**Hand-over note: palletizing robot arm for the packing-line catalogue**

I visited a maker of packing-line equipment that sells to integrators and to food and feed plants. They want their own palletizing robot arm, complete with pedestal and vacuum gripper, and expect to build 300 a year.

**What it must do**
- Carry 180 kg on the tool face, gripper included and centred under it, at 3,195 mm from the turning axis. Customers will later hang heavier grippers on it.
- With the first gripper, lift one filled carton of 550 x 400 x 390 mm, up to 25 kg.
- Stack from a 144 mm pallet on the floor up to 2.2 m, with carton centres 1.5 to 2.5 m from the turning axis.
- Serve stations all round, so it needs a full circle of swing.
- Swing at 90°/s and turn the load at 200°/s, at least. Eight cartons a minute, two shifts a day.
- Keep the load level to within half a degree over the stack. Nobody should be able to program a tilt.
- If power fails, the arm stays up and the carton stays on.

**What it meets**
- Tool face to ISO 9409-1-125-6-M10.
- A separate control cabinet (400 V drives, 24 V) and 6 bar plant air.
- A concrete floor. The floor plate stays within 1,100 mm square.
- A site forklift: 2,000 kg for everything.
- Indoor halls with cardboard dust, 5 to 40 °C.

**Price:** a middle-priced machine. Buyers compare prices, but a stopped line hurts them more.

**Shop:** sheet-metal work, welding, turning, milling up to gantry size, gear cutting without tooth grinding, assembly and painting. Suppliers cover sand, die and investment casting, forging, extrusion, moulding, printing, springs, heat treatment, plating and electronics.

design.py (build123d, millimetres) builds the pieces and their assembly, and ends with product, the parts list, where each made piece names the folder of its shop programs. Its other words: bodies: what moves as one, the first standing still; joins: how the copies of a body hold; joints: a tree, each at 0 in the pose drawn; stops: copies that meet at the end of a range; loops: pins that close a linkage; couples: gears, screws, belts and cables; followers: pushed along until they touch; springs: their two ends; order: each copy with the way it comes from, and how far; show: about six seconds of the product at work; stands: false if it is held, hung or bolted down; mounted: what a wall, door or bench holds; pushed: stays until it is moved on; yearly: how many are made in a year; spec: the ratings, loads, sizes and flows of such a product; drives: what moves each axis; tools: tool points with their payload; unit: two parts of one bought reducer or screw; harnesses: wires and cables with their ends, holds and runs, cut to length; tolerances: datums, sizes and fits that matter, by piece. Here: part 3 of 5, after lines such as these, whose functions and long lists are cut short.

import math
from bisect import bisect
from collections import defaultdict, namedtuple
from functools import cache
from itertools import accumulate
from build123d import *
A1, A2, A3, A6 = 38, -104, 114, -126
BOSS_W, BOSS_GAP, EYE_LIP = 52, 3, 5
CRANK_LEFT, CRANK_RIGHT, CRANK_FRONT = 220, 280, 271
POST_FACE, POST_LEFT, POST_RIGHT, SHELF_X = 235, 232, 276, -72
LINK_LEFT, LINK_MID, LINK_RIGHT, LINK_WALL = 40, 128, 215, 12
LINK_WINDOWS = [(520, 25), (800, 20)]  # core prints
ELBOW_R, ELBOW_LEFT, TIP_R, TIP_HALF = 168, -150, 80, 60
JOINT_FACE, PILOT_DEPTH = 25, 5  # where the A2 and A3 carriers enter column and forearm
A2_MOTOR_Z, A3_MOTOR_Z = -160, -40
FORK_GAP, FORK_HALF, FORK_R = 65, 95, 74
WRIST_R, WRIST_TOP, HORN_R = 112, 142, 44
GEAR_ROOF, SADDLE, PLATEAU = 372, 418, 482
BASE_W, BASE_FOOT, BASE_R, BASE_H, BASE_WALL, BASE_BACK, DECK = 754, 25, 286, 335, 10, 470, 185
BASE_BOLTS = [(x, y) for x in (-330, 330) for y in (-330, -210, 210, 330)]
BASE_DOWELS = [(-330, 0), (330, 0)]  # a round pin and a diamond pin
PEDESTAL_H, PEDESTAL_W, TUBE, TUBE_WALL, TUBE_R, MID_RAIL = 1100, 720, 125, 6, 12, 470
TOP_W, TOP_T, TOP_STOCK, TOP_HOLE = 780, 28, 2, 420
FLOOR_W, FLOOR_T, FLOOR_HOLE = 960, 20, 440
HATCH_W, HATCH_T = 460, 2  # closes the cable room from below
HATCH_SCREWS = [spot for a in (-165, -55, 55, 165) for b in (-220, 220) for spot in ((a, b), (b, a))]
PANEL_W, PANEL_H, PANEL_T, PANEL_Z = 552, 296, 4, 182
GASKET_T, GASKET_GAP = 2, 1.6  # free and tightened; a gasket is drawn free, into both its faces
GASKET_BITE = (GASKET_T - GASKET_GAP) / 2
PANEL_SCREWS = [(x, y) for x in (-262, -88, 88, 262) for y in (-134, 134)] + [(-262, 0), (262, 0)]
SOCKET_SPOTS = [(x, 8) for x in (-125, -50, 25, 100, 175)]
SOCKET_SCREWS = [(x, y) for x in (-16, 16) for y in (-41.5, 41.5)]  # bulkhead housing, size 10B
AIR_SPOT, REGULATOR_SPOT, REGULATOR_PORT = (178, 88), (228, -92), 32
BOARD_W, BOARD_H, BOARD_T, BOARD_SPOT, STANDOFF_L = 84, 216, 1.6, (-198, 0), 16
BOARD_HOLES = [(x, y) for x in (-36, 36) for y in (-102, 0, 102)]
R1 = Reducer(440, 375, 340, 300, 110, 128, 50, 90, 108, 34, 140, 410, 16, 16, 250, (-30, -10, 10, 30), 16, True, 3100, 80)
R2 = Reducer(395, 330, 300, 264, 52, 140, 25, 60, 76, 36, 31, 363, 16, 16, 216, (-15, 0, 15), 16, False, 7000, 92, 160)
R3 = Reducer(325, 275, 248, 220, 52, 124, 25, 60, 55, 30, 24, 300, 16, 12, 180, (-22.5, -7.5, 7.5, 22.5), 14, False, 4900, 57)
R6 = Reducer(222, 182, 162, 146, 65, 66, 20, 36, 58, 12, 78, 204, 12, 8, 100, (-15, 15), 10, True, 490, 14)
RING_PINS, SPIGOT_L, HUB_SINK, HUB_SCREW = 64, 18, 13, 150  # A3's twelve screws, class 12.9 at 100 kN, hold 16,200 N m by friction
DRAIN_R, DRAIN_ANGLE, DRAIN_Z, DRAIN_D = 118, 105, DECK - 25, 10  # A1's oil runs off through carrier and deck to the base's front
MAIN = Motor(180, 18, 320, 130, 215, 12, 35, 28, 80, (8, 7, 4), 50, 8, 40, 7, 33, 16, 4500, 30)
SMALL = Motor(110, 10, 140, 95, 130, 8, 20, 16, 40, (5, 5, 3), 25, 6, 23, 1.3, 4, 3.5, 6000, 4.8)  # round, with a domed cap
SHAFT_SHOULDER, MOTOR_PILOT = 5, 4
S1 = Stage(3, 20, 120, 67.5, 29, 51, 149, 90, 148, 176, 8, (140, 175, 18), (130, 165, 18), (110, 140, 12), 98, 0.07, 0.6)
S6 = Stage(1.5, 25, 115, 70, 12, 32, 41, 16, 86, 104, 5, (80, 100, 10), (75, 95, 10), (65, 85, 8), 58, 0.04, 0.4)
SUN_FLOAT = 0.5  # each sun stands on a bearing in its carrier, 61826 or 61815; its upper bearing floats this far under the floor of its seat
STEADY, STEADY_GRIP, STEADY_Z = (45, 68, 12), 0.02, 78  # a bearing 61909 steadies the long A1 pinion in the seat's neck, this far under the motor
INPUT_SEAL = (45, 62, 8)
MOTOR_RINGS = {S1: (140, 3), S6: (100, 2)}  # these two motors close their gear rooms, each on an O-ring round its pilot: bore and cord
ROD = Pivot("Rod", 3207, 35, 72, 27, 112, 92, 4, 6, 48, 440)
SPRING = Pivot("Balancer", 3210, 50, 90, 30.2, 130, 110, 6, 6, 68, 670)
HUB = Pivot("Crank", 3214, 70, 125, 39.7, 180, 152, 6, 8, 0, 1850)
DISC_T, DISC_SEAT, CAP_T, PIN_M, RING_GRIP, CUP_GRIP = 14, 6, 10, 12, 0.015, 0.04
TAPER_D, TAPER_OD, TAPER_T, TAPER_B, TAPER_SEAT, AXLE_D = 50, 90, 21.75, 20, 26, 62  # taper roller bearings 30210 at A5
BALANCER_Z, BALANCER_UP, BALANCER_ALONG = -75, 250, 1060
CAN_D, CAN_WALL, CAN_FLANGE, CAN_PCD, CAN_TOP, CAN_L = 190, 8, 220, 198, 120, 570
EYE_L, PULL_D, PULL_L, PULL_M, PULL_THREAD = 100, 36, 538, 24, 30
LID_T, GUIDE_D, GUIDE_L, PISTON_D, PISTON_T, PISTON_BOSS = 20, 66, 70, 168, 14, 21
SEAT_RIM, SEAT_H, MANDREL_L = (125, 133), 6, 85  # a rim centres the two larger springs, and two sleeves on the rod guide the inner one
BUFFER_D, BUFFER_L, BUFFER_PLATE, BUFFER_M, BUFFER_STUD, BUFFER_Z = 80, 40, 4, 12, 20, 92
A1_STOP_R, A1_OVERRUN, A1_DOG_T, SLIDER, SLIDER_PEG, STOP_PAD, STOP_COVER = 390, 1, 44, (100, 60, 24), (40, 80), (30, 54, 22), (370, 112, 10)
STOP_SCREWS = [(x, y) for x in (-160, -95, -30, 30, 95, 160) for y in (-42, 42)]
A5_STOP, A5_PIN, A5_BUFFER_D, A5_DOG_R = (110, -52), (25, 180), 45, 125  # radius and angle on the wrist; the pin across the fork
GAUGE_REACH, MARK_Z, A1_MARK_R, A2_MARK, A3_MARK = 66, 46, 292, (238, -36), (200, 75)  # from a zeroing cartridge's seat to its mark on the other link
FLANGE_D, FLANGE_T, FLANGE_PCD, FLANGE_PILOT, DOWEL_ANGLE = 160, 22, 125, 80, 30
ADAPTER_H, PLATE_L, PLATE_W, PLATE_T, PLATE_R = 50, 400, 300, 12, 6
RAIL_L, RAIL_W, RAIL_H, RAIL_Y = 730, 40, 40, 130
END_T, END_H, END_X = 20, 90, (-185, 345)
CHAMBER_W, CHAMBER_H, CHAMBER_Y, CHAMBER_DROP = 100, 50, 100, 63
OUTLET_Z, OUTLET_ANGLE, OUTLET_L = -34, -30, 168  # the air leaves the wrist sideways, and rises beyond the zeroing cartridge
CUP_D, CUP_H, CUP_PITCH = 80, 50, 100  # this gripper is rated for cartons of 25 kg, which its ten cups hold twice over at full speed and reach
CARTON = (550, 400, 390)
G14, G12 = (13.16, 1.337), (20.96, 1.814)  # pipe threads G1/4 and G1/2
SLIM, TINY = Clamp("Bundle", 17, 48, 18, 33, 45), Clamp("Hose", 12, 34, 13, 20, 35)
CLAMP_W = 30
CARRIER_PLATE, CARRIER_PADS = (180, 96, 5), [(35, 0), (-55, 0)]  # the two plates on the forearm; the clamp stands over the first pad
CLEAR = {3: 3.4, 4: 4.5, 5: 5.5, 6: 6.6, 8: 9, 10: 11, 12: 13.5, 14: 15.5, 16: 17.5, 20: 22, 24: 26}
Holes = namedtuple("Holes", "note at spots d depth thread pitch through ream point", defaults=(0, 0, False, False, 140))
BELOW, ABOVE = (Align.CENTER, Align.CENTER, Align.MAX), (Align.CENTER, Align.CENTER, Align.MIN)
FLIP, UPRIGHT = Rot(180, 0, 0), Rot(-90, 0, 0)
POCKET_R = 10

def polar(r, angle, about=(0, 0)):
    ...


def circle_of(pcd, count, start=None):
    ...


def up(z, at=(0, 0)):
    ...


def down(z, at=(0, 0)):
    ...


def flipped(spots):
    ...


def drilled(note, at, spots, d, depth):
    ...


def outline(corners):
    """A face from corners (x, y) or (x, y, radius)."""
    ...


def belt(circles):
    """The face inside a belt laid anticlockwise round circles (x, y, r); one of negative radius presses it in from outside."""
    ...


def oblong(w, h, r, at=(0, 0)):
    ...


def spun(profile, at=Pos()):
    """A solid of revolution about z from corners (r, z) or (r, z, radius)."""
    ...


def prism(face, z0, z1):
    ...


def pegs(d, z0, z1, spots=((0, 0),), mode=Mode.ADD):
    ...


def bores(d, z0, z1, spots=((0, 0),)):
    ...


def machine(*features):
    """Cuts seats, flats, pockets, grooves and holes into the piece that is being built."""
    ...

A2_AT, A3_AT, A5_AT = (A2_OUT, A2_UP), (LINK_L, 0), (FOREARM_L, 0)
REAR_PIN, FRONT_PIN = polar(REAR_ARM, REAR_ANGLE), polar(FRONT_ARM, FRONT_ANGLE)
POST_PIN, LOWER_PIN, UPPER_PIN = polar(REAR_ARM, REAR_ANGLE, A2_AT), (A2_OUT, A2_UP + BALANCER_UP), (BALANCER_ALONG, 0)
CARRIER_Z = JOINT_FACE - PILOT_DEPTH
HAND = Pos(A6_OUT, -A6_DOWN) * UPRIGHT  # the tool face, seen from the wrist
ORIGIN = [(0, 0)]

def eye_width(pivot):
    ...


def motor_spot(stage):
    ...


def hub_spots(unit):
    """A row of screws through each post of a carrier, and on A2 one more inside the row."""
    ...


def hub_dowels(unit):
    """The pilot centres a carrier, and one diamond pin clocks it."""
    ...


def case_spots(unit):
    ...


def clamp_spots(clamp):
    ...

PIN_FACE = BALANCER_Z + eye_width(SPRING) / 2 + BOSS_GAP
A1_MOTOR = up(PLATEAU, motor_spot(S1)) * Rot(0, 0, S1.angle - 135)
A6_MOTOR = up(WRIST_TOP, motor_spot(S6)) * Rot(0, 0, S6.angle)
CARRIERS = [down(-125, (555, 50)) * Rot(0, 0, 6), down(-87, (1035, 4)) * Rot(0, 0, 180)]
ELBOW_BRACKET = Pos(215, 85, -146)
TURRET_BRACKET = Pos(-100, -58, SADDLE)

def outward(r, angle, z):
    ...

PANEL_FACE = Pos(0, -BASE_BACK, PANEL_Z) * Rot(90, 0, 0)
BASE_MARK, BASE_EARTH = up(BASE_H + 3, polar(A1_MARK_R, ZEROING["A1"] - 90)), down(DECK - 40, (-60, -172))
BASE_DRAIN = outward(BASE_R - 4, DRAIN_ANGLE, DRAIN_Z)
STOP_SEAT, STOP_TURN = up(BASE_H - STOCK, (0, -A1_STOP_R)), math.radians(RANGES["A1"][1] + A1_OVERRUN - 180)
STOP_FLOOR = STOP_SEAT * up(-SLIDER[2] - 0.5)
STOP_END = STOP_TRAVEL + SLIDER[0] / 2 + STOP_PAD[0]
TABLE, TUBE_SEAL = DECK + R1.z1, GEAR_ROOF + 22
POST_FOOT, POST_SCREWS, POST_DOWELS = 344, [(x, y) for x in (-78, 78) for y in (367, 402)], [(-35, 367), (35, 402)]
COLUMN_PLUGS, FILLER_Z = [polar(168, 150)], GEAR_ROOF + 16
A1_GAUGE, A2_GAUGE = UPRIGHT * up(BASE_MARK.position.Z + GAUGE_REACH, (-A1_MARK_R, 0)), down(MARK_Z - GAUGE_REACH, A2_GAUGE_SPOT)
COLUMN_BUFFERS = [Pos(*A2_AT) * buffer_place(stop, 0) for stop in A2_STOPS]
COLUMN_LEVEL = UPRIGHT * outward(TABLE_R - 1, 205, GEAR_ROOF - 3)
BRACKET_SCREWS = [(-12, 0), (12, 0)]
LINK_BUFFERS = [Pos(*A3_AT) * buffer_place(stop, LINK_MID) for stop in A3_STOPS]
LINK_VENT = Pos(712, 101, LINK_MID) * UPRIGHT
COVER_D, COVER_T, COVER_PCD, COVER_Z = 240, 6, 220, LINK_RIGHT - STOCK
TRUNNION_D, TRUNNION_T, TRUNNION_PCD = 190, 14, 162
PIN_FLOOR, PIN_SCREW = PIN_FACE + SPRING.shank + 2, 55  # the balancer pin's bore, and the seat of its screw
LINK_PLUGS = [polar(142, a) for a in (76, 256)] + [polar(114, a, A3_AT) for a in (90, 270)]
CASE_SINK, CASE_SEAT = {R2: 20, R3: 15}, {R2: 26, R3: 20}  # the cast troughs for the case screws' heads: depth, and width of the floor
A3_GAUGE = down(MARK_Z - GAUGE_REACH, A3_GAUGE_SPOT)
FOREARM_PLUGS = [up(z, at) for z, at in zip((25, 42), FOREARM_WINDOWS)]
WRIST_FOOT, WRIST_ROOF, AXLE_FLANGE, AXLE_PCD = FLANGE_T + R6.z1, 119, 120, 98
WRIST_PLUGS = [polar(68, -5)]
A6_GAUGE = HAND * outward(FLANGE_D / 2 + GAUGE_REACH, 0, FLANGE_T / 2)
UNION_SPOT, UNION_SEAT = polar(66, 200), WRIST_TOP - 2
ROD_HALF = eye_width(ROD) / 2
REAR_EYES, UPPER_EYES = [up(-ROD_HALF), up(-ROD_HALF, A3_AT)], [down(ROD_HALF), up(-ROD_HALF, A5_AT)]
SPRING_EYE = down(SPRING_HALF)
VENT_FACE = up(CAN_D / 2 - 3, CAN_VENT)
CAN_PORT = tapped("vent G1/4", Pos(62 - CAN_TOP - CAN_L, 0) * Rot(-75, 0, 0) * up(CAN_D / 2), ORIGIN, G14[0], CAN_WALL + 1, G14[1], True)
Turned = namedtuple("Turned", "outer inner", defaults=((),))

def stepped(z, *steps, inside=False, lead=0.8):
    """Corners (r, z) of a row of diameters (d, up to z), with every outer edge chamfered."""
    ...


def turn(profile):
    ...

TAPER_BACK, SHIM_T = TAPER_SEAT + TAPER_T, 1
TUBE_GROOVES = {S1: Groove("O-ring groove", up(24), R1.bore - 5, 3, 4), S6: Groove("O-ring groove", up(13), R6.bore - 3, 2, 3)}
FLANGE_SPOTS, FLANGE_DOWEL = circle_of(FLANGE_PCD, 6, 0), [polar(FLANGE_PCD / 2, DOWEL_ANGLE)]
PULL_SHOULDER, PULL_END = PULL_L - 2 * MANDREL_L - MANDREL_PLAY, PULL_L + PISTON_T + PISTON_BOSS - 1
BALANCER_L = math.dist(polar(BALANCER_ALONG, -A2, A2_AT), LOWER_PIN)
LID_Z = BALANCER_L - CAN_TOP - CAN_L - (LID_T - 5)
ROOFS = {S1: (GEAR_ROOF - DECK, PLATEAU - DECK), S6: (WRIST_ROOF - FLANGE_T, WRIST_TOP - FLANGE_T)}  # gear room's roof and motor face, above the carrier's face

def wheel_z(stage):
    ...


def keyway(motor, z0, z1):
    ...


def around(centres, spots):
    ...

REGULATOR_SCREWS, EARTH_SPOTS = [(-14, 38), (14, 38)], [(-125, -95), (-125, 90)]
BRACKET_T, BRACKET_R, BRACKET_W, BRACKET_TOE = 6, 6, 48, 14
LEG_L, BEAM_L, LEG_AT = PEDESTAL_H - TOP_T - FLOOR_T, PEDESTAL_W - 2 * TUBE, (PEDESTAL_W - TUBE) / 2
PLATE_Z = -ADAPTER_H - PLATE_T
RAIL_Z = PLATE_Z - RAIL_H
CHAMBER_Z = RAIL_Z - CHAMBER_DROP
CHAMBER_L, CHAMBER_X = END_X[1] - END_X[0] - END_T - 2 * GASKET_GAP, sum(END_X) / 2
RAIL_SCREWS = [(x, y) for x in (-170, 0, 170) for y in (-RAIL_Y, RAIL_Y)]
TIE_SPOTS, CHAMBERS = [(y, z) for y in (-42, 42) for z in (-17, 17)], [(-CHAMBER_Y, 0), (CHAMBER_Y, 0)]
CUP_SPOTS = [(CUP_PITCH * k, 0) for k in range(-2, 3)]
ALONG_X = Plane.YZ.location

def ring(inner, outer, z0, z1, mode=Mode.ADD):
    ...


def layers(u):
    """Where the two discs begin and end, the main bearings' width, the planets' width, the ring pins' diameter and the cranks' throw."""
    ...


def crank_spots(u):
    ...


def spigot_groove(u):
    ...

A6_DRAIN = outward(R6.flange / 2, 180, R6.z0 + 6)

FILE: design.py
def make_crankshaft(u):
    """With its two eccentrics and its planet, whose teeth are left off"""
    low, high, _, planet, _, throw = layers(u)
    with BuildPart() as crank:
        pegs(u.crank_d, low / 2, u.length + 2)
        pegs(u.crank_d + 2 * throw + 2, low, (low + high) / 2, [(throw, 0)])
        pegs(u.crank_d + 2 * throw + 2, (low + high) / 2, high, [(-throw, 0)])
        pegs(2 * u.crank_r - u.sun - 0.4, u.length + 2, u.length + 2 + planet)
    return crank.part


def make_hollow_sun(u, stage):
    top, shoulder = u.length + 3 + layers(u)[3], ROOFS[stage][0] - SUN_FLOAT
    with BuildPart() as sun:
        turn(Turned(stepped(u.length - stage.foot_bearing[2], (stage.foot_bearing[0] + RING_GRIP, u.length), (u.sun, top), (stage.pcd + 3 * stage.bolt, wheel_z(stage)),
                            (stage.seat - 0.02, shoulder), (stage.bearing[0] + 0.03, shoulder + stage.bearing[2]), lead=0.5)))
        bores(u.bore + 4, 0, 300)
        bores(stage.bolt, top, wheel_z(stage), circle_of(stage.pcd, 8))
    return sun.part


def make_input_gear(u, motor_z):
    """z as on the motor."""
    face = CARRIER_Z - motor_z
    with BuildPart() as gear:
        turn(Turned(stepped(SHAFT_SHOULDER, (INPUT_SEAL[0], max(face + 10, MAIN.shaft_l + 14)), (u.sun, face + u.length + 2 + layers(u)[3]))))
        bores(MAIN.shaft, 0, MAIN.shaft_l + 1)
        keyway(MAIN, 0, MAIN.shaft_l - 5)
        bores(CLEAR[8], 0, 400)
        bores(16, MAIN.shaft_l + 9, 400)
    return gear.part


# ---------------------------------------------------------------- bought: servo motors, z = 0 on the flange, shaft toward +z


def motor_section(m, less=0):
    if m is SMALL:
        return Face(Wire.make_circle(m.frame / 2 - 2 - less))
    side, corner = m.frame / 2 - 6 - less, (m.pcd / 2 - m.bolt - less) * math.sqrt(2)
    return outline([(*polar(math.hypot(side, corner - side), quarter + s * math.degrees(math.atan2(corner - side, side))), 6) for quarter in (0, 90, 180, 270) for s in (-1, 1)])


def motor_rooms(m):
    """The bore, and the depths at which the winding, the rear shield and the brake end."""
    return m.frame - (30 if m is MAIN else 16), round(0.6 * m.length), round(0.67 * m.length), round(0.84 * m.length)


def socket_places(m):
    side, spots = (m.frame / 2 - 6, ((-20, 0.55), (20, 0.84))) if m is MAIN else (m.frame / 2 + 1, ((0, 0.33), (0, 0.78)))
    return [Pos(x, side, -round(share * m.length)) * UPRIGHT for x, share in spots]


def socket_boss(m, port):
    if m is SMALL:
        with Locations(socket_places(m)[port]):
            Cylinder(12, 14, align=BELOW)


def make_motor_housing(m):
    bore, winding, shield, _ = motor_rooms(m)
    with BuildPart() as housing:
        extrude(oblong(m.frame, m.frame, m.frame / 8), -m.flange)
        extrude(motor_section(m, 2), -shield)
        extrude(motor_section(m), -2.5 * m.flange)
        extrude(up(-shield) * motor_section(m), 0.2 * m.length)
        pegs(m.pilot - 0.08, 0, MOTOR_PILOT)
        socket_boss(m, 0)
        bores(bore, -winding, -m.flange - 4)
        bores(m.shaft + 14, -shield, MOTOR_PILOT)
        bores(2 * m.shaft + 12, -m.flange - 4, -4)
        bores(2 * m.shaft + 12, -winding - m.flange, -winding)
        bores(CLEAR[m.bolt], -m.flange, 0, circle_of(m.pcd, 4))
        machine(drilled("power socket", socket_places(m)[0], ORIGIN, 16, 14))
    return housing.part


def make_motor_cap(m):
    bore, _, shield, brake = motor_rooms(m)
    with BuildPart() as cap:
        if m is MAIN:
            extrude(up(-shield) * motor_section(m), shield + 6 - m.length)
            chamfer(cap.edges().group_by(Axis.Z)[0], 4)
        else:
            add(spun([(0, 6 - m.length), (m.frame / 2 - 8, 6 - m.length, 16), (m.frame / 2 - 3, -shield), (0, -shield)]))
        chamfer(cap.edges().group_by(Axis.Z)[-1], 1)
        pegs(m.frame / 3.5, -m.length, -shield)
        socket_boss(m, 1)
        for d, z in [(bore, 12 - m.length)] if m is MAIN else [(bore - 12, -brake - 1), (58, 12 - m.length)]:
            bores(d, z, -shield)
        heads = circle_of(m.pcd - 2 * m.bolt - 22 if m is MAIN else 52, 4)
        pegs(10, 1 - m.length, 7 - m.length, heads)
        extrude([up(1 - m.length, spot) * outline(circle_of(6, 6)) for spot in heads], 3, mode=Mode.SUBTRACT)
        machine(drilled("resolver socket", socket_places(m)[1], ORIGIN, 16, 14))
    return cap.part


def make_motor_stator(m):
    bore, winding, *_ = motor_rooms(m)
    with BuildPart() as stator:
        ring(0.6 * bore + 1, bore, 18 - winding, -m.flange - 22)
        ring(0.66 * bore, 0.9 * bore, 3 - winding, -m.flange - 7)
    return stator.part


def key_place(m):
    return Pos(m.shaft / 2 - m.key[2], 0, (m.shaft_l + SHAFT_SHOULDER) / 2) * Rot(0, 90, 0)


def make_key(m, less=0):
    with BuildPart() as key:
        with BuildSketch():
            SlotOverall(m.key_l, m.key[0] - less)
        extrude(amount=m.key[1])
    return key.part


def make_motor_rotor(m):
    bore, winding, shield, brake = motor_rooms(m)
    with BuildPart() as rotor:
        turn(Turned(stepped(14 - m.length, (m.shaft, -shield - 8), (0.7 * bore, -shield - 4), (m.shaft + 12, 18 - winding), (0.6 * bore, -m.flange - 22), (m.shaft + 12, SHAFT_SHOULDER), (m.shaft, m.shaft_l), lead=0.5)))
        add(key_place(m) * make_key(m, less=0.03), mode=Mode.SUBTRACT)  # keyway P9
        bores(m.end_m, m.shaft_l - 2.5 * m.end_m, m.shaft_l)
    return rotor.part


def make_motor_bearing(m):
    with BuildPart() as bearing:
        ring(m.shaft + 12.04, 2 * m.shaft + 12, 0, m.flange)
        for z in (0, m.flange - 1):
            ring(1.3 * m.shaft + 12, 1.7 * m.shaft + 12, z, z + 1, Mode.SUBTRACT)
    return bearing.part


def make_motor_brake(m):  # magnet body and plates, round the friction disc on the rotor
    bore, _, shield, brake = motor_rooms(m)
    with BuildPart() as part:
        ring(m.shaft + 16, 0.82 * bore, -brake, -shield)
        bores(0.7 * bore + 2, -shield - 8.2, -shield - 3.8)
    return part.part


def make_motor_resolver(m):
    with BuildPart() as resolver:
        ring(m.shaft + 0.6, 52, 12 - m.length, (26 if m is MAIN else 21) - m.length)
    return resolver.part


SOCKET_MOUTHS = {17: (28, 0, 20), 23: (28, 0, 20), 40: (38, 0, 26)}


def make_motor_socket(d):
    """An angled receptacle that can be turned; its mouth looks along x."""
    out, _, high = SOCKET_MOUTHS[d]
    with BuildPart() as socket:
        Box(d + 2, d + 2, high + d / 2 + 1, align=ABOVE)
        fillet(socket.edges().filter_by(Axis.Z) + socket.edges().group_by(Axis.Z)[-1], 4)
        pegs(16, -7, 0)
        add(spun([(0, 0), (d / 2, 0), (d / 2, out), (0, out)], up(high) * Rot(0, 90, 0)))
    return socket.part


# ---------------------------------------------------------------- bought: bearings, seals and small parts


def make_bearing_ring(d, D, B, outer, rows=2):
    """The balls are drawn as plain rows on the inner ring"""
    pitch, ball = (d + D) / 4, min(0.15 * (D - d), 0.4 * B / rows)
    with BuildPart() as part:
        ring(*((D - 0.3 * (D - d), D) if outer else (d, d + 0.4 * (D - d))), 0, B)
        with Locations(*[(0, 0, B * (k + 0.5) / rows) for k in range(rows)]):
            Torus(pitch, ball + 0.04 * outer, mode=Mode.SUBTRACT if outer else Mode.ADD)
    return part.part


def make_taper_ring(outer):
    corners = [(36.75, 0), (45, 0, 1.5), (45, 17), (41.6, 17)] if outer else [(25, 1.75), (33, 1.75), (37.4, 2.5), (41.25, 16), (35, 18.5), (35, TAPER_T), (25, TAPER_T, 1.5)]
    with BuildPart() as part:
        add(spun(corners))
    return part.part


def make_shaft_seal(d, D, w):
    """Its lip is drawn into the shaft, and its rim into the seat."""
    d, D = d - 0.6, D + 0.3
    h = (D - d) / 2
    shape = [(1, 0), (1, 1), (0.75, 1), (0.75, 0.28), (0.35, 0.28), (0.35, 0.95), (0.2, 0.95), (0, 0.72), (0.2, 0.28), (0.2, 0)]
    with BuildPart() as seal:
        add(spun([(d / 2 + a * h, b * w) for a, b in shape]))
    return seal.part


def make_o_ring(d, cord):
    with BuildPart() as part:
        Torus((d + cord) / 2, cord / 2)
    return part.part


HEADS = {4: (7, 3), 5: (8.5, 4), 6: (10, 5), 8: (13, 6), 10: (16, 8), 12: (18, 10), 14: (21, 12), 16: (24, 14)}


def hexagon(flats, z0, z1, mode=Mode.ADD):
    add(prism(outline(circle_of(flats / math.cos(math.pi / 6), 6, 0)), z0, z1), mode=mode)


def make_screw(m, length):
    with BuildPart() as screw:
        add(spun([(0, -length), (m / 2 - 0.5, -length), (m / 2, 0.5 - length), (m / 2, 0), (HEADS[m][0] / 2, 0), (HEADS[m][0] / 2, 0.9 * m), (HEADS[m][0] / 2 - 0.1 * m, m), (0, m)]))
        hexagon(HEADS[m][1], 0.45 * m, m, Mode.SUBTRACT)
    return screw.part


def make_foot_bolt():
    with BuildPart() as bolt:
        pegs(24, -55, 0)
        hexagon(36, 0, 15)
    return bolt.part


def make_washer(d, D, t):
    with BuildPart() as washer:
        ring(d, D, 0, t)
    return washer.part


def make_dowel(d, length):
    with BuildPart() as dowel:
        turn(Turned(stepped(0, (d, length))))
    return dowel.part


def make_nut(flats, bore, length):
    with BuildPart() as nut:
        hexagon(flats, 0, length)
        bores(bore, 0, length)
    return nut.part


def make_diamond_pin(d, length):
    """Its upper half bears only across the line to the round pin or pilot."""
    relief = outline([(x * d, y * d) for x, y in ((0.075, -0.525), (0.6, -0.525), (0.6, 0.525), (0.075, 0.525), (0.4, 0))])
    with BuildPart() as dowel:
        turn(Turned(stepped(0, (d + 0.04, length / 2 - 1), (d - 0.03, length))))
        extrude([up(length / 2) * Rot(0, 0, a) * relief for a in (0, 180)], length / 2, mode=Mode.SUBTRACT)
    return dowel.part


def make_screw_plug(d, length, key, collar=0):
    with BuildPart() as plug:
        turn(Turned(stepped(-length, (d, 0), *[(round(d) + 5, collar)] * bool(collar), lead=0.5)))
        hexagon(key, -4.5, collar, Mode.SUBTRACT)
    return plug.part


def make_vent_filter():
    with BuildPart() as vent:
        turn(Turned(stepped(-7, (G14[0], 0), (15, 16), lead=1)))
        hexagon(17, 0, 6)
        bores(8, -7, 13)
    return vent.part


def make_hole_plug(d, length, vent=0):
    """Its ribs are drawn into the hole's wall."""
    r = d / 2
    ribs = [corner for z in range(-length, 0, 2) for corner in ((r - 0.1, z), (r + 0.5, z + 1.5))]
    with BuildPart() as plug:
        add(spun([(vent / 2, 0), (r - 2.5, 0), (r - 2.5, -length), *ribs, (r - 0.1, 0), (r + 4, 0), (r + 4, 2.5, 2), (vent / 2, 3.5)]))
    return plug.part


def make_buffer():
    with BuildPart() as buffer:
        add(spun([(0, BUFFER_PLATE), (BUFFER_D / 2, BUFFER_PLATE), (BUFFER_D / 2, BUFFER_L, 4), (0, BUFFER_L)]))
    return buffer.part


def make_buffer_plate():
    with BuildPart() as plate:
        turn(Turned(stepped(-BUFFER_STUD, (BUFFER_M, 0), (BUFFER_D, BUFFER_PLATE), lead=0.5)))
    return plate.part


def make_stop_pad():
    with BuildPart() as pad:
        extrude(oblong(*STOP_PAD[:2], POCKET_R), STOP_PAD[2])
    return pad.part


def make_zeroing_cartridge():
    """Its sprung pin rests 1 mm off the mark's pad; a dial gauge, screwed on in place of the cap, pushes it into the mark."""
    with BuildPart() as cartridge:
        turn(Turned(stepped(1 - GAUGE_REACH, (3, 10 - GAUGE_REACH), (6.5, -10), (8, 0), (13, 20))))
        hexagon(15, 0, 6)
    return cartridge.part


# The rotary union on the A6 tube passes air and four wires to the tool
UNION_D, UNION_Z, UNION_TOP, UNION_ARM, UNION_WIRES = 64, WRIST_TOP + 6, 215, 158, (-19, 0)
UNION_STEM, UNION_MOUTH = 50, OUTLET_Z - 12
OUTLET = outward(UNION_STEM / 2, OUTLET_ANGLE, OUTLET_Z)
OUTLET_MOUTH = up(OUTLET_L) * Rot(0, -90, 0) * up(26)


def make_union_rotor():
    with BuildPart() as rotor:
        turn(Turned(stepped(UNION_MOUTH, (UNION_STEM, UNION_Z - 18), (S6.tube_bore + 0.06, UNION_Z), (UNION_D, UNION_Z + 3), (30, UNION_TOP - 10))))
        bores(6, OUTLET_Z, UNION_TOP)
        machine(Holes("air port", OUTLET, ORIGIN, G14[0], UNION_STEM / 2 + 5, 12, G14[1]))
    return rotor.part


def make_air_outlet():
    with BuildPart() as outlet:
        turn(Turned(stepped(-10, (G14[0], 0), (14, OUTLET_L))))
        hexagon(17, OUTLET_L - 24, OUTLET_L - 12)
        add(spun([(0, -36), (9, -36, 2), (9, 0, 1), (0, 0)], OUTLET_MOUTH))
        bores(8, -10, OUTLET_L + 2)
        machine(drilled("hose port", OUTLET_MOUTH, ORIGIN, 7, 29))
    return outlet.part


def make_union_stator():
    with BuildPart() as stator:
        pegs(UNION_D, UNION_Z + 3.1, UNION_TOP)
        extrude(up(UNION_ARM) * belt([(0, 0, 20), (*UNION_SPOT, 9)]), -5)
        pegs(14, UNION_SEAT, UNION_ARM, [UNION_SPOT])
        pegs(14, UNION_TOP, UNION_TOP + 12, [*ORIGIN, UNION_WIRES])
        bores(30.1, UNION_Z, UNION_TOP - 9.9)
        bores(6, UNION_Z, UNION_TOP + 12)
        bores(CLEAR[6], UNION_SEAT, UNION_ARM, [UNION_SPOT])
    return stator.part


def make_clamp_half(c):
    with BuildPart() as half:
        extrude(oblong(CLAMP_W, c.length, 4), c.half)
        with Locations((0, 0, c.half)):
            Cylinder(c.bore / 2, CLAMP_W, rotation=(0, 90, 0), mode=Mode.SUBTRACT)
        bores(CLEAR[6], 0, c.half, clamp_spots(c))
    return half.part


HOUSING_H, INSERT_L, HOOD_H, HOOD_CABLE, LATCH_Y, LATCH_Z = 29, 16, 62, (0, -66, 38), 24, 7


def latch_pins(z):
    with Locations((0, -LATCH_Y, z), (0, LATCH_Y, z)):
        Cylinder(2.5, 50, rotation=(0, 90, 0))


MOTOR_TERMINALS = [(-11, 17), (0, 17), (11, 17), (-11, 27), (-4, 7), (4, 7), (0, 27)]  # one motor's half of the insert: U, V, W, earth, brake, brake, screen
LEAD_TERMINAL = (11, 27)


def make_panel_socket(terminals=()):
    with BuildPart() as socket:
        extrude(oblong(43, 93, 4), 4)
        extrude(oblong(43, 73, 5), HOUSING_H)
        extrude(oblong(34, 64, 2), -INSERT_L)
        latch_pins(HOUSING_H - LATCH_Z)
        bores(CLEAR[4], 0, 4, SOCKET_SCREWS)
        if terminals:
            bores(4, -INSERT_L, -6, [(side * x, side * y) for x, y in terminals for side in (1, -1)])
    return socket.part


def make_locking_clip():
    """z = 0 where hood and socket meet."""
    with BuildPart() as clip:
        extrude(outline([(-24, 16), (-22, 16), (-22, 42, 3), (22, 42, 3), (22, 16), (24, 16), (24, 46, 5), (-24, 46, 5)]), 14, both=True)
        with BuildSketch(Plane.YZ):
            with Locations((LATCH_Y - 10, -LATCH_Z), (LATCH_Y - 10, LATCH_Z)):
                SlotCenterToCenter(20, 5)
        extrude(amount=25, both=True, mode=Mode.SUBTRACT)
    return clip.part


def make_hood(height, gland):
    with BuildPart() as hood:
        extrude(oblong(43, 73, 6), height)
        fillet(hood.edges().group_by(Axis.Z)[-1], 5)
        latch_pins(LATCH_Z)
        if gland:
            add(spun([(0, 0), (11, 0), (15, 5), (15, 18), (17, 18), (17, 24), (14, 24), (14, 32), (0, 32)], Pos(*HOOD_CABLE) * UPRIGHT))
    return hood.part


AIR_MOUTH = up(REGULATOR_PORT) * Rot(0, 0, -5) * Rot(0, 90, 0) * up(22)


def make_air_bulkhead():
    with BuildPart() as union:
        turn(Turned(stepped(-24, (16, REGULATOR_PORT + 9))))
        hexagon(19, 0, 6)
        with Locations(AIR_MOUTH):
            Cylinder(7, 22, align=BELOW)
            Cylinder(2.5, 22, align=BELOW, mode=Mode.SUBTRACT)
        bores(6, -24, REGULATOR_PORT + 4)
    return union.part


FITTING_MOUTH = up(16) * Rot(0, 90, 0) * up(24)


def make_air_fitting():
    with BuildPart() as fitting:
        turn(Turned(stepped(-10, (G12[0], 0), (18, 26))))
        hexagon(24, 0, 6)
        with Locations(FITTING_MOUTH):
            Cylinder(8, 24, align=BELOW)
            Cylinder(4, 24, align=BELOW, mode=Mode.SUBTRACT)
        bores(10, -10, 22)
    return fitting.part


def make_air_regulator():
    with BuildPart() as regulator:
        extrude(oblong(44, 70, 4, (0, 12)), 3)
        extrude(oblong(44, 40, 5), 56)
        add(spun([(0, -84), (5, -84), (5, -74), (18, -70, 6), (18, 0), (13, 0), (13, 30, 3), (0, 30)], up(REGULATOR_PORT) * UPRIGHT))
        with Locations((0, 0, REGULATOR_PORT)):
            Cylinder(7, 64, rotation=(0, 90, 0))
            Cylinder(4, 64, rotation=(0, 90, 0), mode=Mode.SUBTRACT)
        bores(CLEAR[4], 0, 3, REGULATOR_SCREWS)
    return regulator.part


def make_slot_nut():
    with BuildPart() as nut:
        extrude(Plane.YZ * outline([(-9, -4.5), (-9, -7), (-4.5, -11.5), (4.5, -11.5), (9, -7), (9, -4.5)]), 11, both=True)
        bores(8, -12, 0)
    return nut.part


def make_suction_cup():
    r = CUP_D / 2
    folds = [(12, -8), (r - 6, -15), (r - 16, -23), (r - 4, -31), (r - 15, -39), (r, -CUP_H)]
    with BuildPart() as cup:
        add(spun([(3, 8), (G14[0] / 2, 8), (G14[0] / 2, 0), (12, 0), *folds, *[(x - 5, z) for x, z in folds[:0:-1]], (3, -11)]))
    return cup.part


EJECTOR_L, EJECTOR_W, EJECTOR_H = 150, 64, 76
EJECTOR_PORTS = [Pos(-EJECTOR_W / 2 - 12, 0, z) * Rot(0, -90, 0) for z in (75, 115)]  # M12 socket and air inlet


def make_ejector():
    with BuildPart() as ejector:
        pegs(G12[0], -12, 0)
        hexagon(27, 0, 10)
        extrude(up(10) * oblong(EJECTOR_W, EJECTOR_H, 6), EJECTOR_L - 10)
        chamfer(ejector.edges().group_by(Axis.Z)[-1], 2)
        with Locations(*EJECTOR_PORTS):
            Cylinder(7, 12, align=BELOW)
        machine(drilled("air inlet", EJECTOR_PORTS[1], ORIGIN, 8, EJECTOR_W / 2 + 12))
        bores(12, -12, EJECTOR_L)
        bores(36, EJECTOR_L - 30, EJECTOR_L)
    return ejector.part


def make_carton():
    with BuildPart() as carton:
        Box(*CARTON, align=BELOW)
        fillet(carton.edges(), 4)
    return carton.part


# ---------------------------------------------------------------- the pose

ROBOT = up(PEDESTAL_H)
TURRET = ROBOT * Rot(0, 0, 90 + A1)
SIDE = TURRET * Rot(90, 0, 0)
SHOULDER = SIDE * Pos(*A2_AT)

LINK = SHOULDER * Rot(0, 0, -A2)
HEAD = LINK * Pos(*A3_AT)
CRANK = HEAD * Rot(0, 0, A2)
FOREARM = HEAD * Rot(0, 0, -A3)
WRIST = FOREARM * Pos(*A5_AT) * Rot(0, 0, A2 + A3)
PALM = WRIST * HAND
TOOL = PALM * Rot(0, 0, A6)
REAR = SIDE * up(CRANK_RIGHT + BOSS_GAP + ROD_HALF, POST_PIN) * Rot(0, 0, -A2)
UPPER = CRANK * up(CRANK_FRONT - BOSS_GAP - ROD_HALF, FRONT_PIN) * Rot(0, 0, -A2 - A3)
BALANCER_TILT = math.degrees(math.atan2(*(a - b for a, b in zip(polar(BALANCER_ALONG, -A2, A2_AT)[::-1], LOWER_PIN[::-1]))))
EYE = SIDE * up(BALANCER_Z, LOWER_PIN) * Rot(0, 0, BALANCER_TILT)
CAN, STROKE = EYE * Pos(BALANCER_L, 0), EYE * Rot(0, 90, 0)
PANEL = ROBOT * PANEL_FACE * up(GASKET_GAP)
PANEL_FRONT = PANEL * up(PANEL_T)
BOARD = PANEL * up(-STANDOFF_L, BOARD_SPOT) * Rot(0, 180, 0)


def point(frame, *at):
    return [round(v, 4) for v in (frame * Pos(*at or (0, 0, 0))).position]


def way(frame, *along):
    return [round(v, 8) for v in (frame * Pos(*along or (0, 0, 1))).position - frame.position]


# ---------------------------------------------------------------- copies, joins and order of assembly

PLACES, BODIES, JOINS = defaultdict(list), defaultdict(list, base=[]), []


def copy(name, on, *places):
    """Sets copies of a piece on a body, and gives their names."""
    names = [f"{name}-{len(PLACES[name]) + k + 1}" for k in range(len(places))]
    PLACES[name] += places
    BODIES[on] += names
    return names


def pattern(frame, spots):
    return [frame * Pos(*spot) for spot in spots]


def put(names, frame=Pos(), travel=100, to=None, by="press"):
    """A step of the order: the copies come from the frame's +z (from -z if travel is negative), and may be joined to another."""
    JOINS.extend([name, to, by] for name in names if to)
    return [{"put": names, "from": way(frame, 0, 0, math.copysign(1, travel)), "travel": abs(travel)}]


def group(name, steps, frame, travel):
    return [{"group": name, "steps": steps}, *put(["@" + name], frame, travel)]


def screws(on, frame, spots, m, length):
    return put(copy(f"Screw M{m}x{length}", on, *pattern(frame, spots)), frame, length + 5)


def bearing(name, frame, shaft, housing, travel=60):
    """shaft and housing: (body, copy that the ring is pressed on or into, if it is)."""
    rings = copy(name + " inner ring", shaft[0], frame) + copy(name + " outer ring", housing[0], frame)
    JOINS.extend([one, seat[1], "press"] for one, seat in zip(rings, (shaft, housing)) if seat[1])
    return put(rings, frame, travel)


def disc(p, on, frame):
    return put(copy(f"{p.name} disc", on, frame), frame, 130) + screws(on, frame * up(DISC_SEAT), ORIGIN, PIN_M, 30)


def pin(p, on, holder, frame, boss=None):
    steps = put(copy(f"{p.name} pin", on, frame), frame, p.shank + 10, holder)
    return steps + (disc(p, on, frame * down(-BOSS_GAP - boss)) if boss else [])


def eye_bearing(p, frame, pin_body, eye_body, eye):
    return bearing(f"Bearing {p.number}", frame * up(EYE_LIP), (pin_body, None), (eye_body, eye))


def close_eye(p, frame, pin_body, eye_body):
    top = frame * up(eye_width(p))
    return disc(p, pin_body, frame * up(EYE_LIP + p.B)) + put(copy(f"{p.name} cap", eye_body, top), top, 30) + screws(eye_body, top * up(CAP_T), circle_of(p.pcd, p.n), p.m, 25)


def o_ring(d, on, frame, cord=3):
    return put(copy(f"O-ring {d}x{cord}", on, frame * up(-0.4 * cord)), frame, 100)


def stretched(groove, on, frame):
    """An O-ring, rolled over a spigot into its groove."""
    return put(copy(f"O-ring {groove.d}x{groove.w}", on, frame * groove.at * up(-groove.depth / 2)), frame, 230)


GEARING, COUPLES = [], []


def hinge(name, on, moves, frame, **more):
    return {"name": name, "type": "hinge", "on": on, "moves": moves, "at": point(frame), "axis": way(frame), **more}


def reducer(axis, u, frame, case_frame, carrier_on, case_on):
    """The copies of one reducer. Its cranks turn once for each ring pin in one turn of the case, and carry the discs round without turning them."""
    low, high, width, _, _, throw = layers(u)
    phase = RING_PINS * (frame.inverse() * case_frame).orientation.Z
    cranks = [at * Rot(0, 0, phase) for at in pattern(frame, crank_spots(u))]
    names = copy(f"{axis} reducer case", case_on, case_frame) + copy(f"{axis} reducer carrier", carrier_on, frame)
    names += copy(f"{axis} main bearing", case_on, case_frame * up(low - width), case_frame * up(high)) + copy(f"{axis} output seal", case_on, case_frame * up(8.5))
    for k, at in enumerate(cranks, 1):
        names += copy(f"{axis} crankshaft", f"{axis} crank {k}", at)
        GEARING.append(hinge(f"{axis} crank {k}", carrier_on, f"{axis} crank {k}", at * up(high)))
    for k, side, z in ((1, 1, low + 0.1), (2, -1, (low + high) / 2 + 0.1)):
        names += copy(f"{axis} cycloid disc {'AB'[k - 1]}", f"{axis} disc {k}", frame * up(z, polar(side * throw, phase)))
        GEARING.append(hinge(f"{axis} disc {k}", f"{axis} crank 1", f"{axis} disc {k}", cranks[0] * Pos(side * throw, 0, z)))
        COUPLES.append({"follows": f"{axis} disc {k}", "drive": axis, "ratio": -RING_PINS * CASE_TURNS[axis], "between": [names[-1], names[0]], "unit": True})
    COUPLES.extend({"follows": f"{axis} crank {k}", "drive": f"{axis} disc 1", "ratio": -1, "between": [f"{axis} crankshaft-{k}", names[-2]], "unit": True} for k in (1, 2, 3))
    return names


CASE_TURNS = {"A1": 1, "A2": -1, "A3": 1, "A6": -1}  # how each case turns about its carrier's z as its axis goes forward
SOCKETS = {}


def motor(axis, m, on, frame, rotor, gear, turn_sockets, stage=None):
    """A motor with its sockets and keyed gear, made ready on the bench and then screwed on."""
    kind, spins, winding = "Main motor" if m is MAIN else "Wrist motor", f"{axis} rotor", motor_rooms(m)[1]
    unit = [name for part in ("housing", "cap", "stator", "brake", "resolver") for name in copy(f"{kind} {part}", on, frame)]
    steps = put(unit + copy(f"{kind} bearing", on, frame * up(-m.flange - 4), frame * up(-winding - m.flange)) + copy(f"{kind} rotor", spins, rotor))
    for (name, d), at, angle in zip((("Main power socket" if m is MAIN else "Power socket", m.plug), ("Resolver socket", 17)), socket_places(m), turn_sockets):
        at = frame * at * Rot(0, 0, angle)
        steps += put(copy(name, on, at), at, 20)
        SOCKETS[axis, d] = {"on": steps[-1]["put"][0], "at": point(at, *SOCKET_MOUTHS[d]), "out": way(at, 1, 0, 0)}
    steps += put(copy(f"{kind} key", spins, rotor * key_place(m)), rotor * key_place(m), 15, f"{kind} rotor-{len(PLACES[kind + ' rotor'])}")
    fitted = put(copy(gear, spins, rotor), rotor, m.shaft_l + 5)
    if stage is S1:
        fitted = group(gear, fitted + bearing("Bearing 61909", rotor * up(STEADY_Z), (spins, gear + "-1"), (on, None), -100), rotor, m.shaft_l + 5)
    steps += fitted
    if stage:
        steps += put(copy(f"Washer M{m.end_m}", spins, rotor * up(stage.end)), rotor, 10) + screws(spins, rotor * up(stage.end + 3), ORIGIN, m.end_m, stage.end_screw)
    else:
        steps += put(copy("Bonded seal", spins, rotor * up(m.shaft_l + 9)), rotor, 300) + put(copy("Screw M8x25", spins, rotor * up(m.shaft_l + 10)), rotor, 300)
    sealed = o_ring(MOTOR_RINGS[stage][0], on, frame * FLIP, MOTOR_RINGS[stage][1]) if stage else []
    return sealed + group(f"{axis} drive", steps, frame, -stage.end - 30 if stage else -360) + screws(on, frame * down(-m.flange), circle_of(m.pcd, 4), m.bolt, m.screw)


def hollow_drive(axis, u, stage, frame, case_frame, carrier_on, case_on):
    """A hollow reducer with its cable tube, wheel and sun bearings, screwed into its housing from below."""
    sun, spins, foot = case_frame * Rot(0, 0, stage.angle), f"{axis} sun", frame * up(u.length - stage.foot_bearing[2])
    rings = copy(f"{axis} foot bearing inner ring", spins, foot) + copy(f"{axis} foot bearing outer ring", carrier_on, foot)
    steps = put(reducer(axis, u, frame, case_frame, carrier_on, case_on) + copy(f"{axis} hollow sun", spins, sun) + rings)
    tube = put(copy(f"{axis} cable tube", carrier_on, frame), to=f"{axis} reducer carrier-1") + stretched(TUBE_GROOVES[stage], carrier_on, frame)
    steps += stretched(spigot_groove(u), case_on, frame) + group(f"{axis} tube", tube, frame, -260)
    steps += put(copy(f"{axis} wheel", spins, sun * up(wheel_z(stage))), sun, 120)
    steps += screws(spins, sun * up(wheel_z(stage) + stage.width - stage.bolt - 1), circle_of(stage.pcd, 8), stage.bolt, 30 if stage is S1 else 12)
    steps += bearing(f"{axis} sun bearing", sun * up(ROOFS[stage][0] - SUN_FLOAT), (spins, f"{axis} hollow sun-1"), (case_on, None))
    return group(f"{axis} reducer", steps, frame, -200) + screws(case_on, case_frame * down(u.z0), case_spots(u), u.case_m, 65 if u is R1 else 30)


def pinion_place(frame, stage, z):
    return frame * up(z, motor_spot(stage)) * Rot(0, 0, stage.angle + 180 + 180 / stage.pinion) * FLIP


def buffers(on, *frames):
    """Each comes bonded to its plate."""
    units = [copy("Stop buffer", on, at) + copy("Buffer plate", on, at) for at in frames]
    JOINS.extend([*unit, "glue"] for unit in units)
    return [step for unit, at in zip(units, frames) for step in put(unit, at, BUFFER_STUD + 5)]


def screwed_in(name, on, frame, spots=ORIGIN):
    return put(copy(name, on, *pattern(frame, spots)), frame, 25)


def cartridge(on, frame):
    return put(copy("Zeroing cartridge", on, frame), frame, GAUGE_REACH + 15)


def pedestal_steps():
    """MAG fillet welds all round."""
    quarters = [Rot(0, 0, 90 * k) for k in range(4)]
    legs = copy("Pedestal leg", "base", *[q * Pos(LEG_AT, LEG_AT, FLOOR_T) for q in quarters])
    steps = put(copy("Pedestal foot", "base", Pos())) + put(legs, to="Pedestal foot-1", by="weld")
    for top in (MID_RAIL, PEDESTAL_H - TOP_T):
        for k, q in enumerate(quarters):
            rail = copy("Pedestal rail", "base", q * Pos(-BEAM_L / 2, LEG_AT, top - TUBE / 2) * Rot(0, 90, 0))
            steps += put(rail, q * UPRIGHT, 150, legs[k], "weld")
            JOINS.append([rail[0], legs[(k + 1) % 4], "weld"])
    JOINS.extend(["Pedestal top-1", leg, "weld"] for leg in legs)
    steps += put(copy("Pedestal top", "base", up(PEDESTAL_H - TOP_T)))
    for name, spot in zip(("Dowel 20x50", "Diamond pin 20x50"), BASE_DOWELS):
        steps += put(copy(name, "base", ROBOT * up(-25, spot)), to="Pedestal top-1")
    return steps


def base_steps():
    floor, seat = ROBOT * STOP_FLOOR, ROBOT * STOP_SEAT
    steps = put(copy("Base", "base", ROBOT)) + o_ring(R1.hub_pcd + 24, "base", ROBOT * up(DECK)) + o_ring(16, "base", ROBOT * up(DECK, polar(DRAIN_R, DRAIN_ANGLE)))
    steps += screwed_in("Taper plug", "base", ROBOT * BASE_DRAIN)
    steps += put(copy("Stop pad", "base", *[floor * Pos(side * (STOP_END - STOP_PAD[0] / 2), 0) for side in (1, -1)]), floor, 40, "Base-1", "glue")
    steps += put(copy("Stop slider", "stop slider", floor), floor, 40) + put(copy("Stop cover", "base", seat), seat, 70)
    return steps + screws("base", seat * up(STOP_COVER[2]), STOP_SCREWS, 10, 25)


def turret_steps():
    deck = ROBOT * up(DECK)
    steps = put(copy("Column", "column", SIDE)) + put(copy("A1 tube seal", "column", TURRET * down(TUBE_SEAL + S1.seal[2])), TURRET, -150, "Column-1")
    steps += hollow_drive("A1", R1, S1, deck, TURRET * up(DECK), "base", "column")
    steps += group("base", base_steps(), ROBOT, -150)
    steps += screws("base", ROBOT * down(DECK - 30), hub_spots(R1), 16, 55)
    steps = group("turret", steps, ROBOT, 100)
    for side, row in ((-1, BASE_BOLTS[:4]), (1, BASE_BOLTS[4:])):
        steps += [{"put": copy(name, "base", *pattern(ROBOT * up(z), row)), "path": [[0, 0, 70], [side * 200, 0, 0]]} for name, z in (("Washer M24", BASE_FOOT), ("Foot bolt", BASE_FOOT + 4))]
    steps += screwed_in("Oil plug", "column", TURRET * up(FILLER_Z), COLUMN_PLUGS) + screwed_in("Taper plug", "column", SIDE * COLUMN_LEVEL)
    steps += cartridge("column", SIDE * A1_GAUGE) + cartridge("column", SIDE * A2_GAUGE)
    steps += motor("A1", MAIN, "column", TURRET * A1_MOTOR * FLIP, pinion_place(TURRET, S1, PLATEAU), "A1 pinion", (90, 0), S1)
    steps += put(copy("Turret bracket", "column", TURRET * TURRET_BRACKET), TURRET, 20) + screws("column", TURRET * TURRET_BRACKET * up(BRACKET_T), BRACKET_SCREWS, 8, 20)
    steps += put(copy("Dowel 12x50", "column", *pattern(SIDE * up(POST_FACE - 21), POST_DOWELS)), SIDE, 30, "Column-1")
    post = put(copy("Post", "column", SIDE)) + pin(ROD, "column", "Post-1", REAR * REAR_EYES[0], BOSS_W)
    steps += group("post", post, SIDE, 250) + screws("column", SIDE * up(POST_RIGHT - 18), POST_SCREWS, 16, 45)
    steps += pin(SPRING, "column", "Column-1", EYE * SPRING_EYE, JOINT_FACE - PIN_FACE)
    return steps + buffers("column", *[SIDE * at for at in COLUMN_BUFFERS])


def carrier_steps(axis, u, frame, case_frame, on, holder):
    face = frame * up(CARRIER_Z)
    steps = put(copy("Input seal", on, face * up(-INPUT_SEAL[2] - 2)), face, 30, holder) + o_ring(u.hub_pcd + 24, on, face)
    steps += put(copy("Diamond pin 16x40", on, *pattern(face * up(-20), hub_dowels(u))), face, 30, holder)
    steps += put(reducer(axis, u, face, case_frame * up(CARRIER_Z), on, "link arm"), face, 100) + stretched(spigot_groove(u), "link arm", face)
    return steps + screws(on, face * up(u.length - HUB_SINK), hub_spots(u), u.hub_m, HUB_SCREW)


def shoulder_steps():
    steps = carrier_steps("A2", R2, SHOULDER, LINK, "column", "Column-1")
    link = put(copy("Link arm", "link arm", LINK)) + pin(SPRING, "link arm", "Link arm-1", CAN * SPRING_EYE)
    link += put(copy("Screw M12x55", "link arm", LINK * up(PIN_SCREW, UPPER_PIN)), LINK, 230) + buffers("link arm", *[LINK * at for at in LINK_BUFFERS]) + screwed_in("Taper plug", "link arm", LINK * LINK_VENT)
    link += put(copy("Core plug", "link arm", *pattern(LINK * up(206), LINK_WINDOWS)), LINK, 20, "Link arm-1")
    steps += group("link arm", link, LINK, 400) + screws("link arm", LINK * up(LINK_RIGHT - CASE_SINK[R2]), case_spots(R2), 16, 140)
    steps += motor("A2", MAIN, "column", SHOULDER * up(A2_MOTOR_Z), SHOULDER * up(A2_MOTOR_Z), "A2 input gear", (-130, -170))
    steps += o_ring(195, "link arm", LINK * up(COVER_Z)) + put(copy("Shoulder cover", "link arm", LINK * up(COVER_Z)), LINK, 20)
    return steps + screws("link arm", LINK * up(COVER_Z + COVER_T), circle_of(COVER_PCD, 8), 8, 20) + screwed_in("Oil plug", "link arm", LINK * up(COVER_Z), LINK_PLUGS)


def elbow_steps():
    arm = put(copy("Forearm", "forearm", FOREARM)) + carrier_steps("A3", R3, FOREARM, HEAD, "forearm", "Forearm-1")
    arm += put(copy("Core plug", "forearm", *[FOREARM * at for at in FOREARM_PLUGS]), FOREARM, 20, "Forearm-1") + cartridge("forearm", FOREARM * A3_GAUGE)
    for at in CARRIERS:
        arm += screwed_in("Carrier plate", "forearm", FOREARM * at) + screws("forearm", FOREARM * at * up(CARRIER_PLATE[2], CARRIER_PADS[1]), clamp_spots(SLIM), 6, 12)
    for side in (WRIST * FLIP, WRIST):
        if side is WRIST:
            arm += put(copy("Axle spacer", "wrist", side), side, 100) + put(copy("Axle shim", "wrist", side * up(TAPER_BACK - TAPER_B - SHIM_T)), side, 60)
        arm += bearing("Bearing 30210", side * up(TAPER_SEAT), ("wrist", None), ("forearm", "Forearm-1"))
        arm += put(copy("Axle seal", "forearm", side * down(TIP_HALF)), side, 20, "Forearm-1")
    steps = group("forearm", arm, HEAD, -250) + screws("link arm", HEAD * up(LINK_RIGHT - CASE_SINK[R3]), case_spots(R3), 12, 140)
    drive = FOREARM * up(A3_MOTOR_Z) * Rot(0, 0, 180)
    steps += motor("A3", MAIN, "forearm", drive, drive, "A3 input gear", (180, 180))
    steps += put(copy("Elbow bracket", "forearm", FOREARM * ELBOW_FOOT), FOREARM, -20) + screws("forearm", FOREARM * ELBOW_FOOT * up(BRACKET_T), BRACKET_SCREWS, 8, 20)
    steps += o_ring(130, "link arm", HEAD * up(LINK_RIGHT - TRUNNION_T)) + put(copy("Trunnion", "link arm", HEAD), HEAD, 30)
    return steps + screws("link arm", HEAD * up(LINK_RIGHT - 7), circle_of(TRUNNION_PCD, 8), 10, 25)


ELBOW_FOOT = ELBOW_BRACKET * Rot(0, 180, 0)


def wrist_steps():
    steps = put(copy("Wrist housing", "wrist", WRIST)) + pin(ROD, "wrist", "Wrist housing-1", UPPER * UPPER_EYES[1], BOSS_W)
    steps += hollow_drive("A6", R6, S6, TOOL * up(FLANGE_T), PALM * up(FLANGE_T), "tool", "wrist")
    steps += put(copy("A6 tube seal", "wrist", PALM * down(WRIST_TOP)), PALM, 30, "Wrist housing-1")
    steps += screwed_in("Oil plug", "wrist", PALM * up(WRIST_TOP), WRIST_PLUGS) + screwed_in("Drain plug", "wrist", PALM * up(FLANGE_T) * A6_DRAIN)
    steps += put(copy("Union rotor", "tool", TOOL) + copy("Union stator", "wrist", PALM), PALM, 150) + screws("wrist", PALM * up(UNION_ARM), [UNION_SPOT], 6, 30)
    JOINS.append(["Union rotor-1", "A6 cable tube-1", "press"])
    stop = WRIST * Pos(*polar(*A5_STOP))
    steps += put(copy("Wrist buffer", "wrist", stop * up(-FORK_GAP)), WRIST * Rot(0, -90, 0), 200) + put(copy("Dowel 25x180", "wrist", stop * up(-A5_PIN[1] / 2)), WRIST, 200, "Wrist housing-1")
    steps += motor("A6", SMALL, "wrist", PALM * A6_MOTOR * FLIP, pinion_place(PALM, S6, WRIST_TOP), "A6 pinion", (0, 0), S6)
    steps += put(copy("Tool flange", "tool", TOOL), TOOL, -30) + screws("tool", TOOL * down(12), hub_spots(R6), 10, 25) + cartridge("wrist", WRIST * A6_GAUGE)
    steps = group("wrist", steps, WRIST * Rot(0, 90, 0), 250) + put(copy("Wrist axle", "wrist", WRIST), WRIST, -240)
    steps += screws("wrist", WRIST * down(-FORK_HALF - 10), circle_of(AXLE_PCD, 6), 8, 25)
    return steps + put(copy("Axle sleeve", "wrist", WRIST), WRIST, 70) + disc(SPRING, "wrist", WRIST * up(FORK_HALF + 1))


def linkage_steps():
    near, far, low, high, hub = UPPER * UPPER_EYES[0], UPPER * UPPER_EYES[1], REAR * REAR_EYES[0], REAR * REAR_EYES[1], CRANK * up(CRANK_LEFT)
    rod = put(copy("Upper rod", "upper rod", UPPER)) + eye_bearing(ROD, near, "bell crank", "upper rod", "Upper rod-1") + eye_bearing(ROD, far, "wrist", "upper rod", "Upper rod-1")
    crank = put(copy("Bell crank", "bell crank", CRANK)) + eye_bearing(HUB, hub, "link arm", "bell crank", "Bell crank-1")
    crank += pin(ROD, "bell crank", "Bell crank-1", near, BOSS_W) + pin(ROD, "bell crank", "Bell crank-1", high, BOSS_W)
    crank += group("upper rod", rod, near, 100) + close_eye(ROD, near, "bell crank", "upper rod")
    steps = group("bell crank", crank, CRANK, 300) + close_eye(HUB, hub, "link arm", "bell crank") + close_eye(ROD, far, "wrist", "upper rod")
    rod = put(copy("Rear rod", "rear rod", REAR)) + eye_bearing(ROD, low, "column", "rear rod", "Rear rod-1") + eye_bearing(ROD, high, "bell crank", "rear rod", "Rear rod-1")
    return steps + group("rear rod", rod, REAR, 100) + close_eye(ROD, low, "column", "rear rod") + close_eye(ROD, high, "bell crank", "rear rod")


def balancer_steps():
    """The springs are squeezed in a press while the eye is screwed on."""
    low, high, lid = EYE * SPRING_EYE, CAN * SPRING_EYE, STROKE * up(LID_Z)
    steps = put(copy("Pull rod", "pull rod", STROKE * up(EYE_L)))
    for k in (0, 1):
        steps += put(copy("Spring guide", "pull rod", STROKE * up(EYE_L + PULL_SHOULDER + k * MANDREL_L)), STROKE, 250, "Pull rod-1")
    steps += put(copy("Spring plate", "pull rod", STROKE * up(EYE_L + PULL_L)), STROKE, 50)
    for spring in ("Inner spring", "Middle spring", "Outer spring"):  # the middle one is wound left-handed, so that the coils can't mesh
        steps += put(copy(spring, "can", lid * up(LID_T)), STROKE, -700)
    steps += group("lid", put(copy("Balancer lid", "can", lid)) + put(copy("Guide bush", "can", lid), lid, -80, "Balancer lid-1"), STROKE, -150)
    steps += put(copy("Balancer eye", "pull rod", EYE), STROKE, -50) + put(copy("Balancer can", "can", CAN), STROKE, 600)
    steps += screws("can", lid * FLIP, circle_of(CAN_PCD, 8), 10, 30) + put(copy("Breather plug", "can", CAN * VENT_FACE), CAN, 20, "Balancer can-1")
    steps += screwed_in("Vent filter", "can", CAN * CAN_PORT.at)
    steps += eye_bearing(SPRING, low, "column", "pull rod", "Balancer eye-1") + eye_bearing(SPRING, high, "link arm", "can", "Balancer can-1")
    return group("balancer", steps, low, 200) + close_eye(SPRING, low, "column", "pull rod") + close_eye(SPRING, high, "link arm", "can")


ENDS = [TOOL * Pos(x, 0, CHAMBER_Z) * ALONG_X for x in END_X]
END_FACES = [ENDS[0] * up(-END_T / 2) * Rot(0, 180, 0), ENDS[1] * up(END_T / 2)]
EJECTOR = END_FACES[0] * Pos(CHAMBER_Y, 0)
FITTINGS = [END_FACES[1] * Rot(0, 0, a) * Pos(-CHAMBER_Y, 0) for a in (0, 180)]


def gripper_steps():
    along = TOOL * ALONG_X
    steps = put(copy("Gripper plate", "tool", TOOL * up(PLATE_Z)))
    for y in (-RAIL_Y, RAIL_Y):
        rail = put(copy("Gripper rail", "tool", TOOL * Pos(0, y, PLATE_Z - RAIL_H / 2)))
        for at in [up(PLATE_Z, spot) for spot in RAIL_SCREWS if spot[1] == y] + [down(RAIL_Z, (x, y)) for x in END_X]:
            rail += put(copy("Slot nut", "tool", TOOL * at), along, RAIL_L)
        steps += group(f"rail at {y}", rail, TOOL, -30)
    steps += screws("tool", TOOL * up(-ADAPTER_H), RAIL_SCREWS, 8, 22)
    chambers = [TOOL * Pos(CHAMBER_X, y, CHAMBER_Z) for y, _ in CHAMBERS]
    box = put(copy("End plate", "tool", ENDS[0])) + put(copy("Chamber gasket", "tool", *pattern(ENDS[0] * up(END_T / 2 - GASKET_BITE), CHAMBERS)), along, 20)
    box += put(copy("Vacuum chamber", "tool", *chambers), along, 20) + screws("tool", END_FACES[0], around(CHAMBERS, TIE_SPOTS), 6, 35)
    box += put(copy("Chamber gasket", "tool", *pattern(ENDS[1] * up(GASKET_BITE - END_T / 2 - GASKET_T), CHAMBERS)), along, 20)
    box += put(copy("End plate", "tool", ENDS[1]), along, 20) + screws("tool", END_FACES[1], around(CHAMBERS, TIE_SPOTS), 6, 35)
    box += screwed_in("Ejector", "tool", EJECTOR) + screwed_in("Port plug", "tool", END_FACES[0], CHAMBERS[:1]) + put(copy("Air fitting", "tool", *FITTINGS), along, 25)
    box += put(copy("Suction cup", "tool", *[at for chamber in chambers for at in pattern(chamber * up(-CHAMBER_H / 2), CUP_SPOTS)]), TOOL, -20)
    adapter = put(copy("Gripper adapter", "tool", TOOL)) + put(copy("Diamond pin 10x20", "tool", TOOL * up(-10, FLANGE_DOWEL[0]) * Rot(0, 0, DOWEL_ANGLE)), TOOL, 20, "Gripper adapter-1")
    steps += group("adapter", adapter, TOOL, 30)
    steps = group("gripper frame", steps, TOOL, -50) + screws("tool", TOOL * down(PLATE_Z), FLANGE_SPOTS, 10, 80)
    steps += put(copy("Air outlet", "tool", TOOL * OUTLET), TOOL * OUTLET, 80)
    return steps + group("chambers", box, TOOL, -30) + screws("tool", TOOL * down(RAIL_Z - END_H), [(x, y) for x in END_X for y in (-RAIL_Y, RAIL_Y)], 8, END_H + 10)


LUG_TOP = 2.4  # toothed washer and ring lug
SOCKET_COPIES = [copy(kind, "base", PANEL_FRONT * Pos(*spot))[0] for kind, spot in zip(("Panel socket", "Motor socket", "Motor socket", "Panel socket", "Panel socket"), SOCKET_SPOTS)]


def panel_steps():
    posts = around([BOARD_SPOT], BOARD_HOLES)
    steps = put(copy("Socket panel", "base", PANEL)) + put(SOCKET_COPIES, PANEL, 25)
    steps += screws("base", PANEL_FRONT * up(4), around(SOCKET_SPOTS, SOCKET_SCREWS), 4, 8)
    steps += put(copy("Air bulkhead", "base", PANEL_FRONT * Pos(*AIR_SPOT)), PANEL, 40) + put(copy("Bulkhead nut", "base", PANEL * down(0, AIR_SPOT)), PANEL, -30)
    steps += screwed_in("Air regulator", "base", PANEL_FRONT, [REGULATOR_SPOT]) + screws("base", PANEL_FRONT * up(3, REGULATOR_SPOT), REGULATOR_SCREWS, 4, 8)
    steps += screwed_in("Earth stud", "base", PANEL_FRONT, EARTH_SPOTS) + put(copy("Earth washer", "base", *[PANEL * down(0, spot) for spot in EARTH_SPOTS]), PANEL, -15)
    steps += screwed_in("Earth nut", "base", PANEL * down(-LUG_TOP), flipped(EARTH_SPOTS))  # on the leads' ring lugs
    steps += put(copy("Standoff", "base", *pattern(PANEL * up(-STANDOFF_L), posts)), PANEL, -20) + screws("base", PANEL_FRONT, posts, 4, 10)
    steps += put(copy("Resolver board", "base", BOARD), BOARD, 20) + screws("base", BOARD * up(BOARD_T), BOARD_HOLES, 4, 10)
    earth = screwed_in("Earth washer", "base", ROBOT * BASE_EARTH) + screwed_in("Earth stud", "base", ROBOT * BASE_EARTH * up(LUG_TOP))
    steps = earth + put(copy("Panel gasket", "base", ROBOT * PANEL_FACE * up(-GASKET_BITE)), PANEL, 20) + group("panel", steps, PANEL, 60) + screws("base", PANEL_FRONT, PANEL_SCREWS, 6, 16)
    for name, z, spots in (("Hatch gasket", -GASKET_BITE, ORIGIN), ("Hatch", GASKET_GAP, ORIGIN), ("Screw M6x12", GASKET_GAP + HATCH_T, HATCH_SCREWS)):  # in between the legs, then up
        steps += [{"put": copy(name, "base", *pattern(ROBOT * down(-TOP_T) * up(z), spots)), "path": [[0, 0, -2 * TUBE], [0, PEDESTAL_W, 0]]}]
    return steps
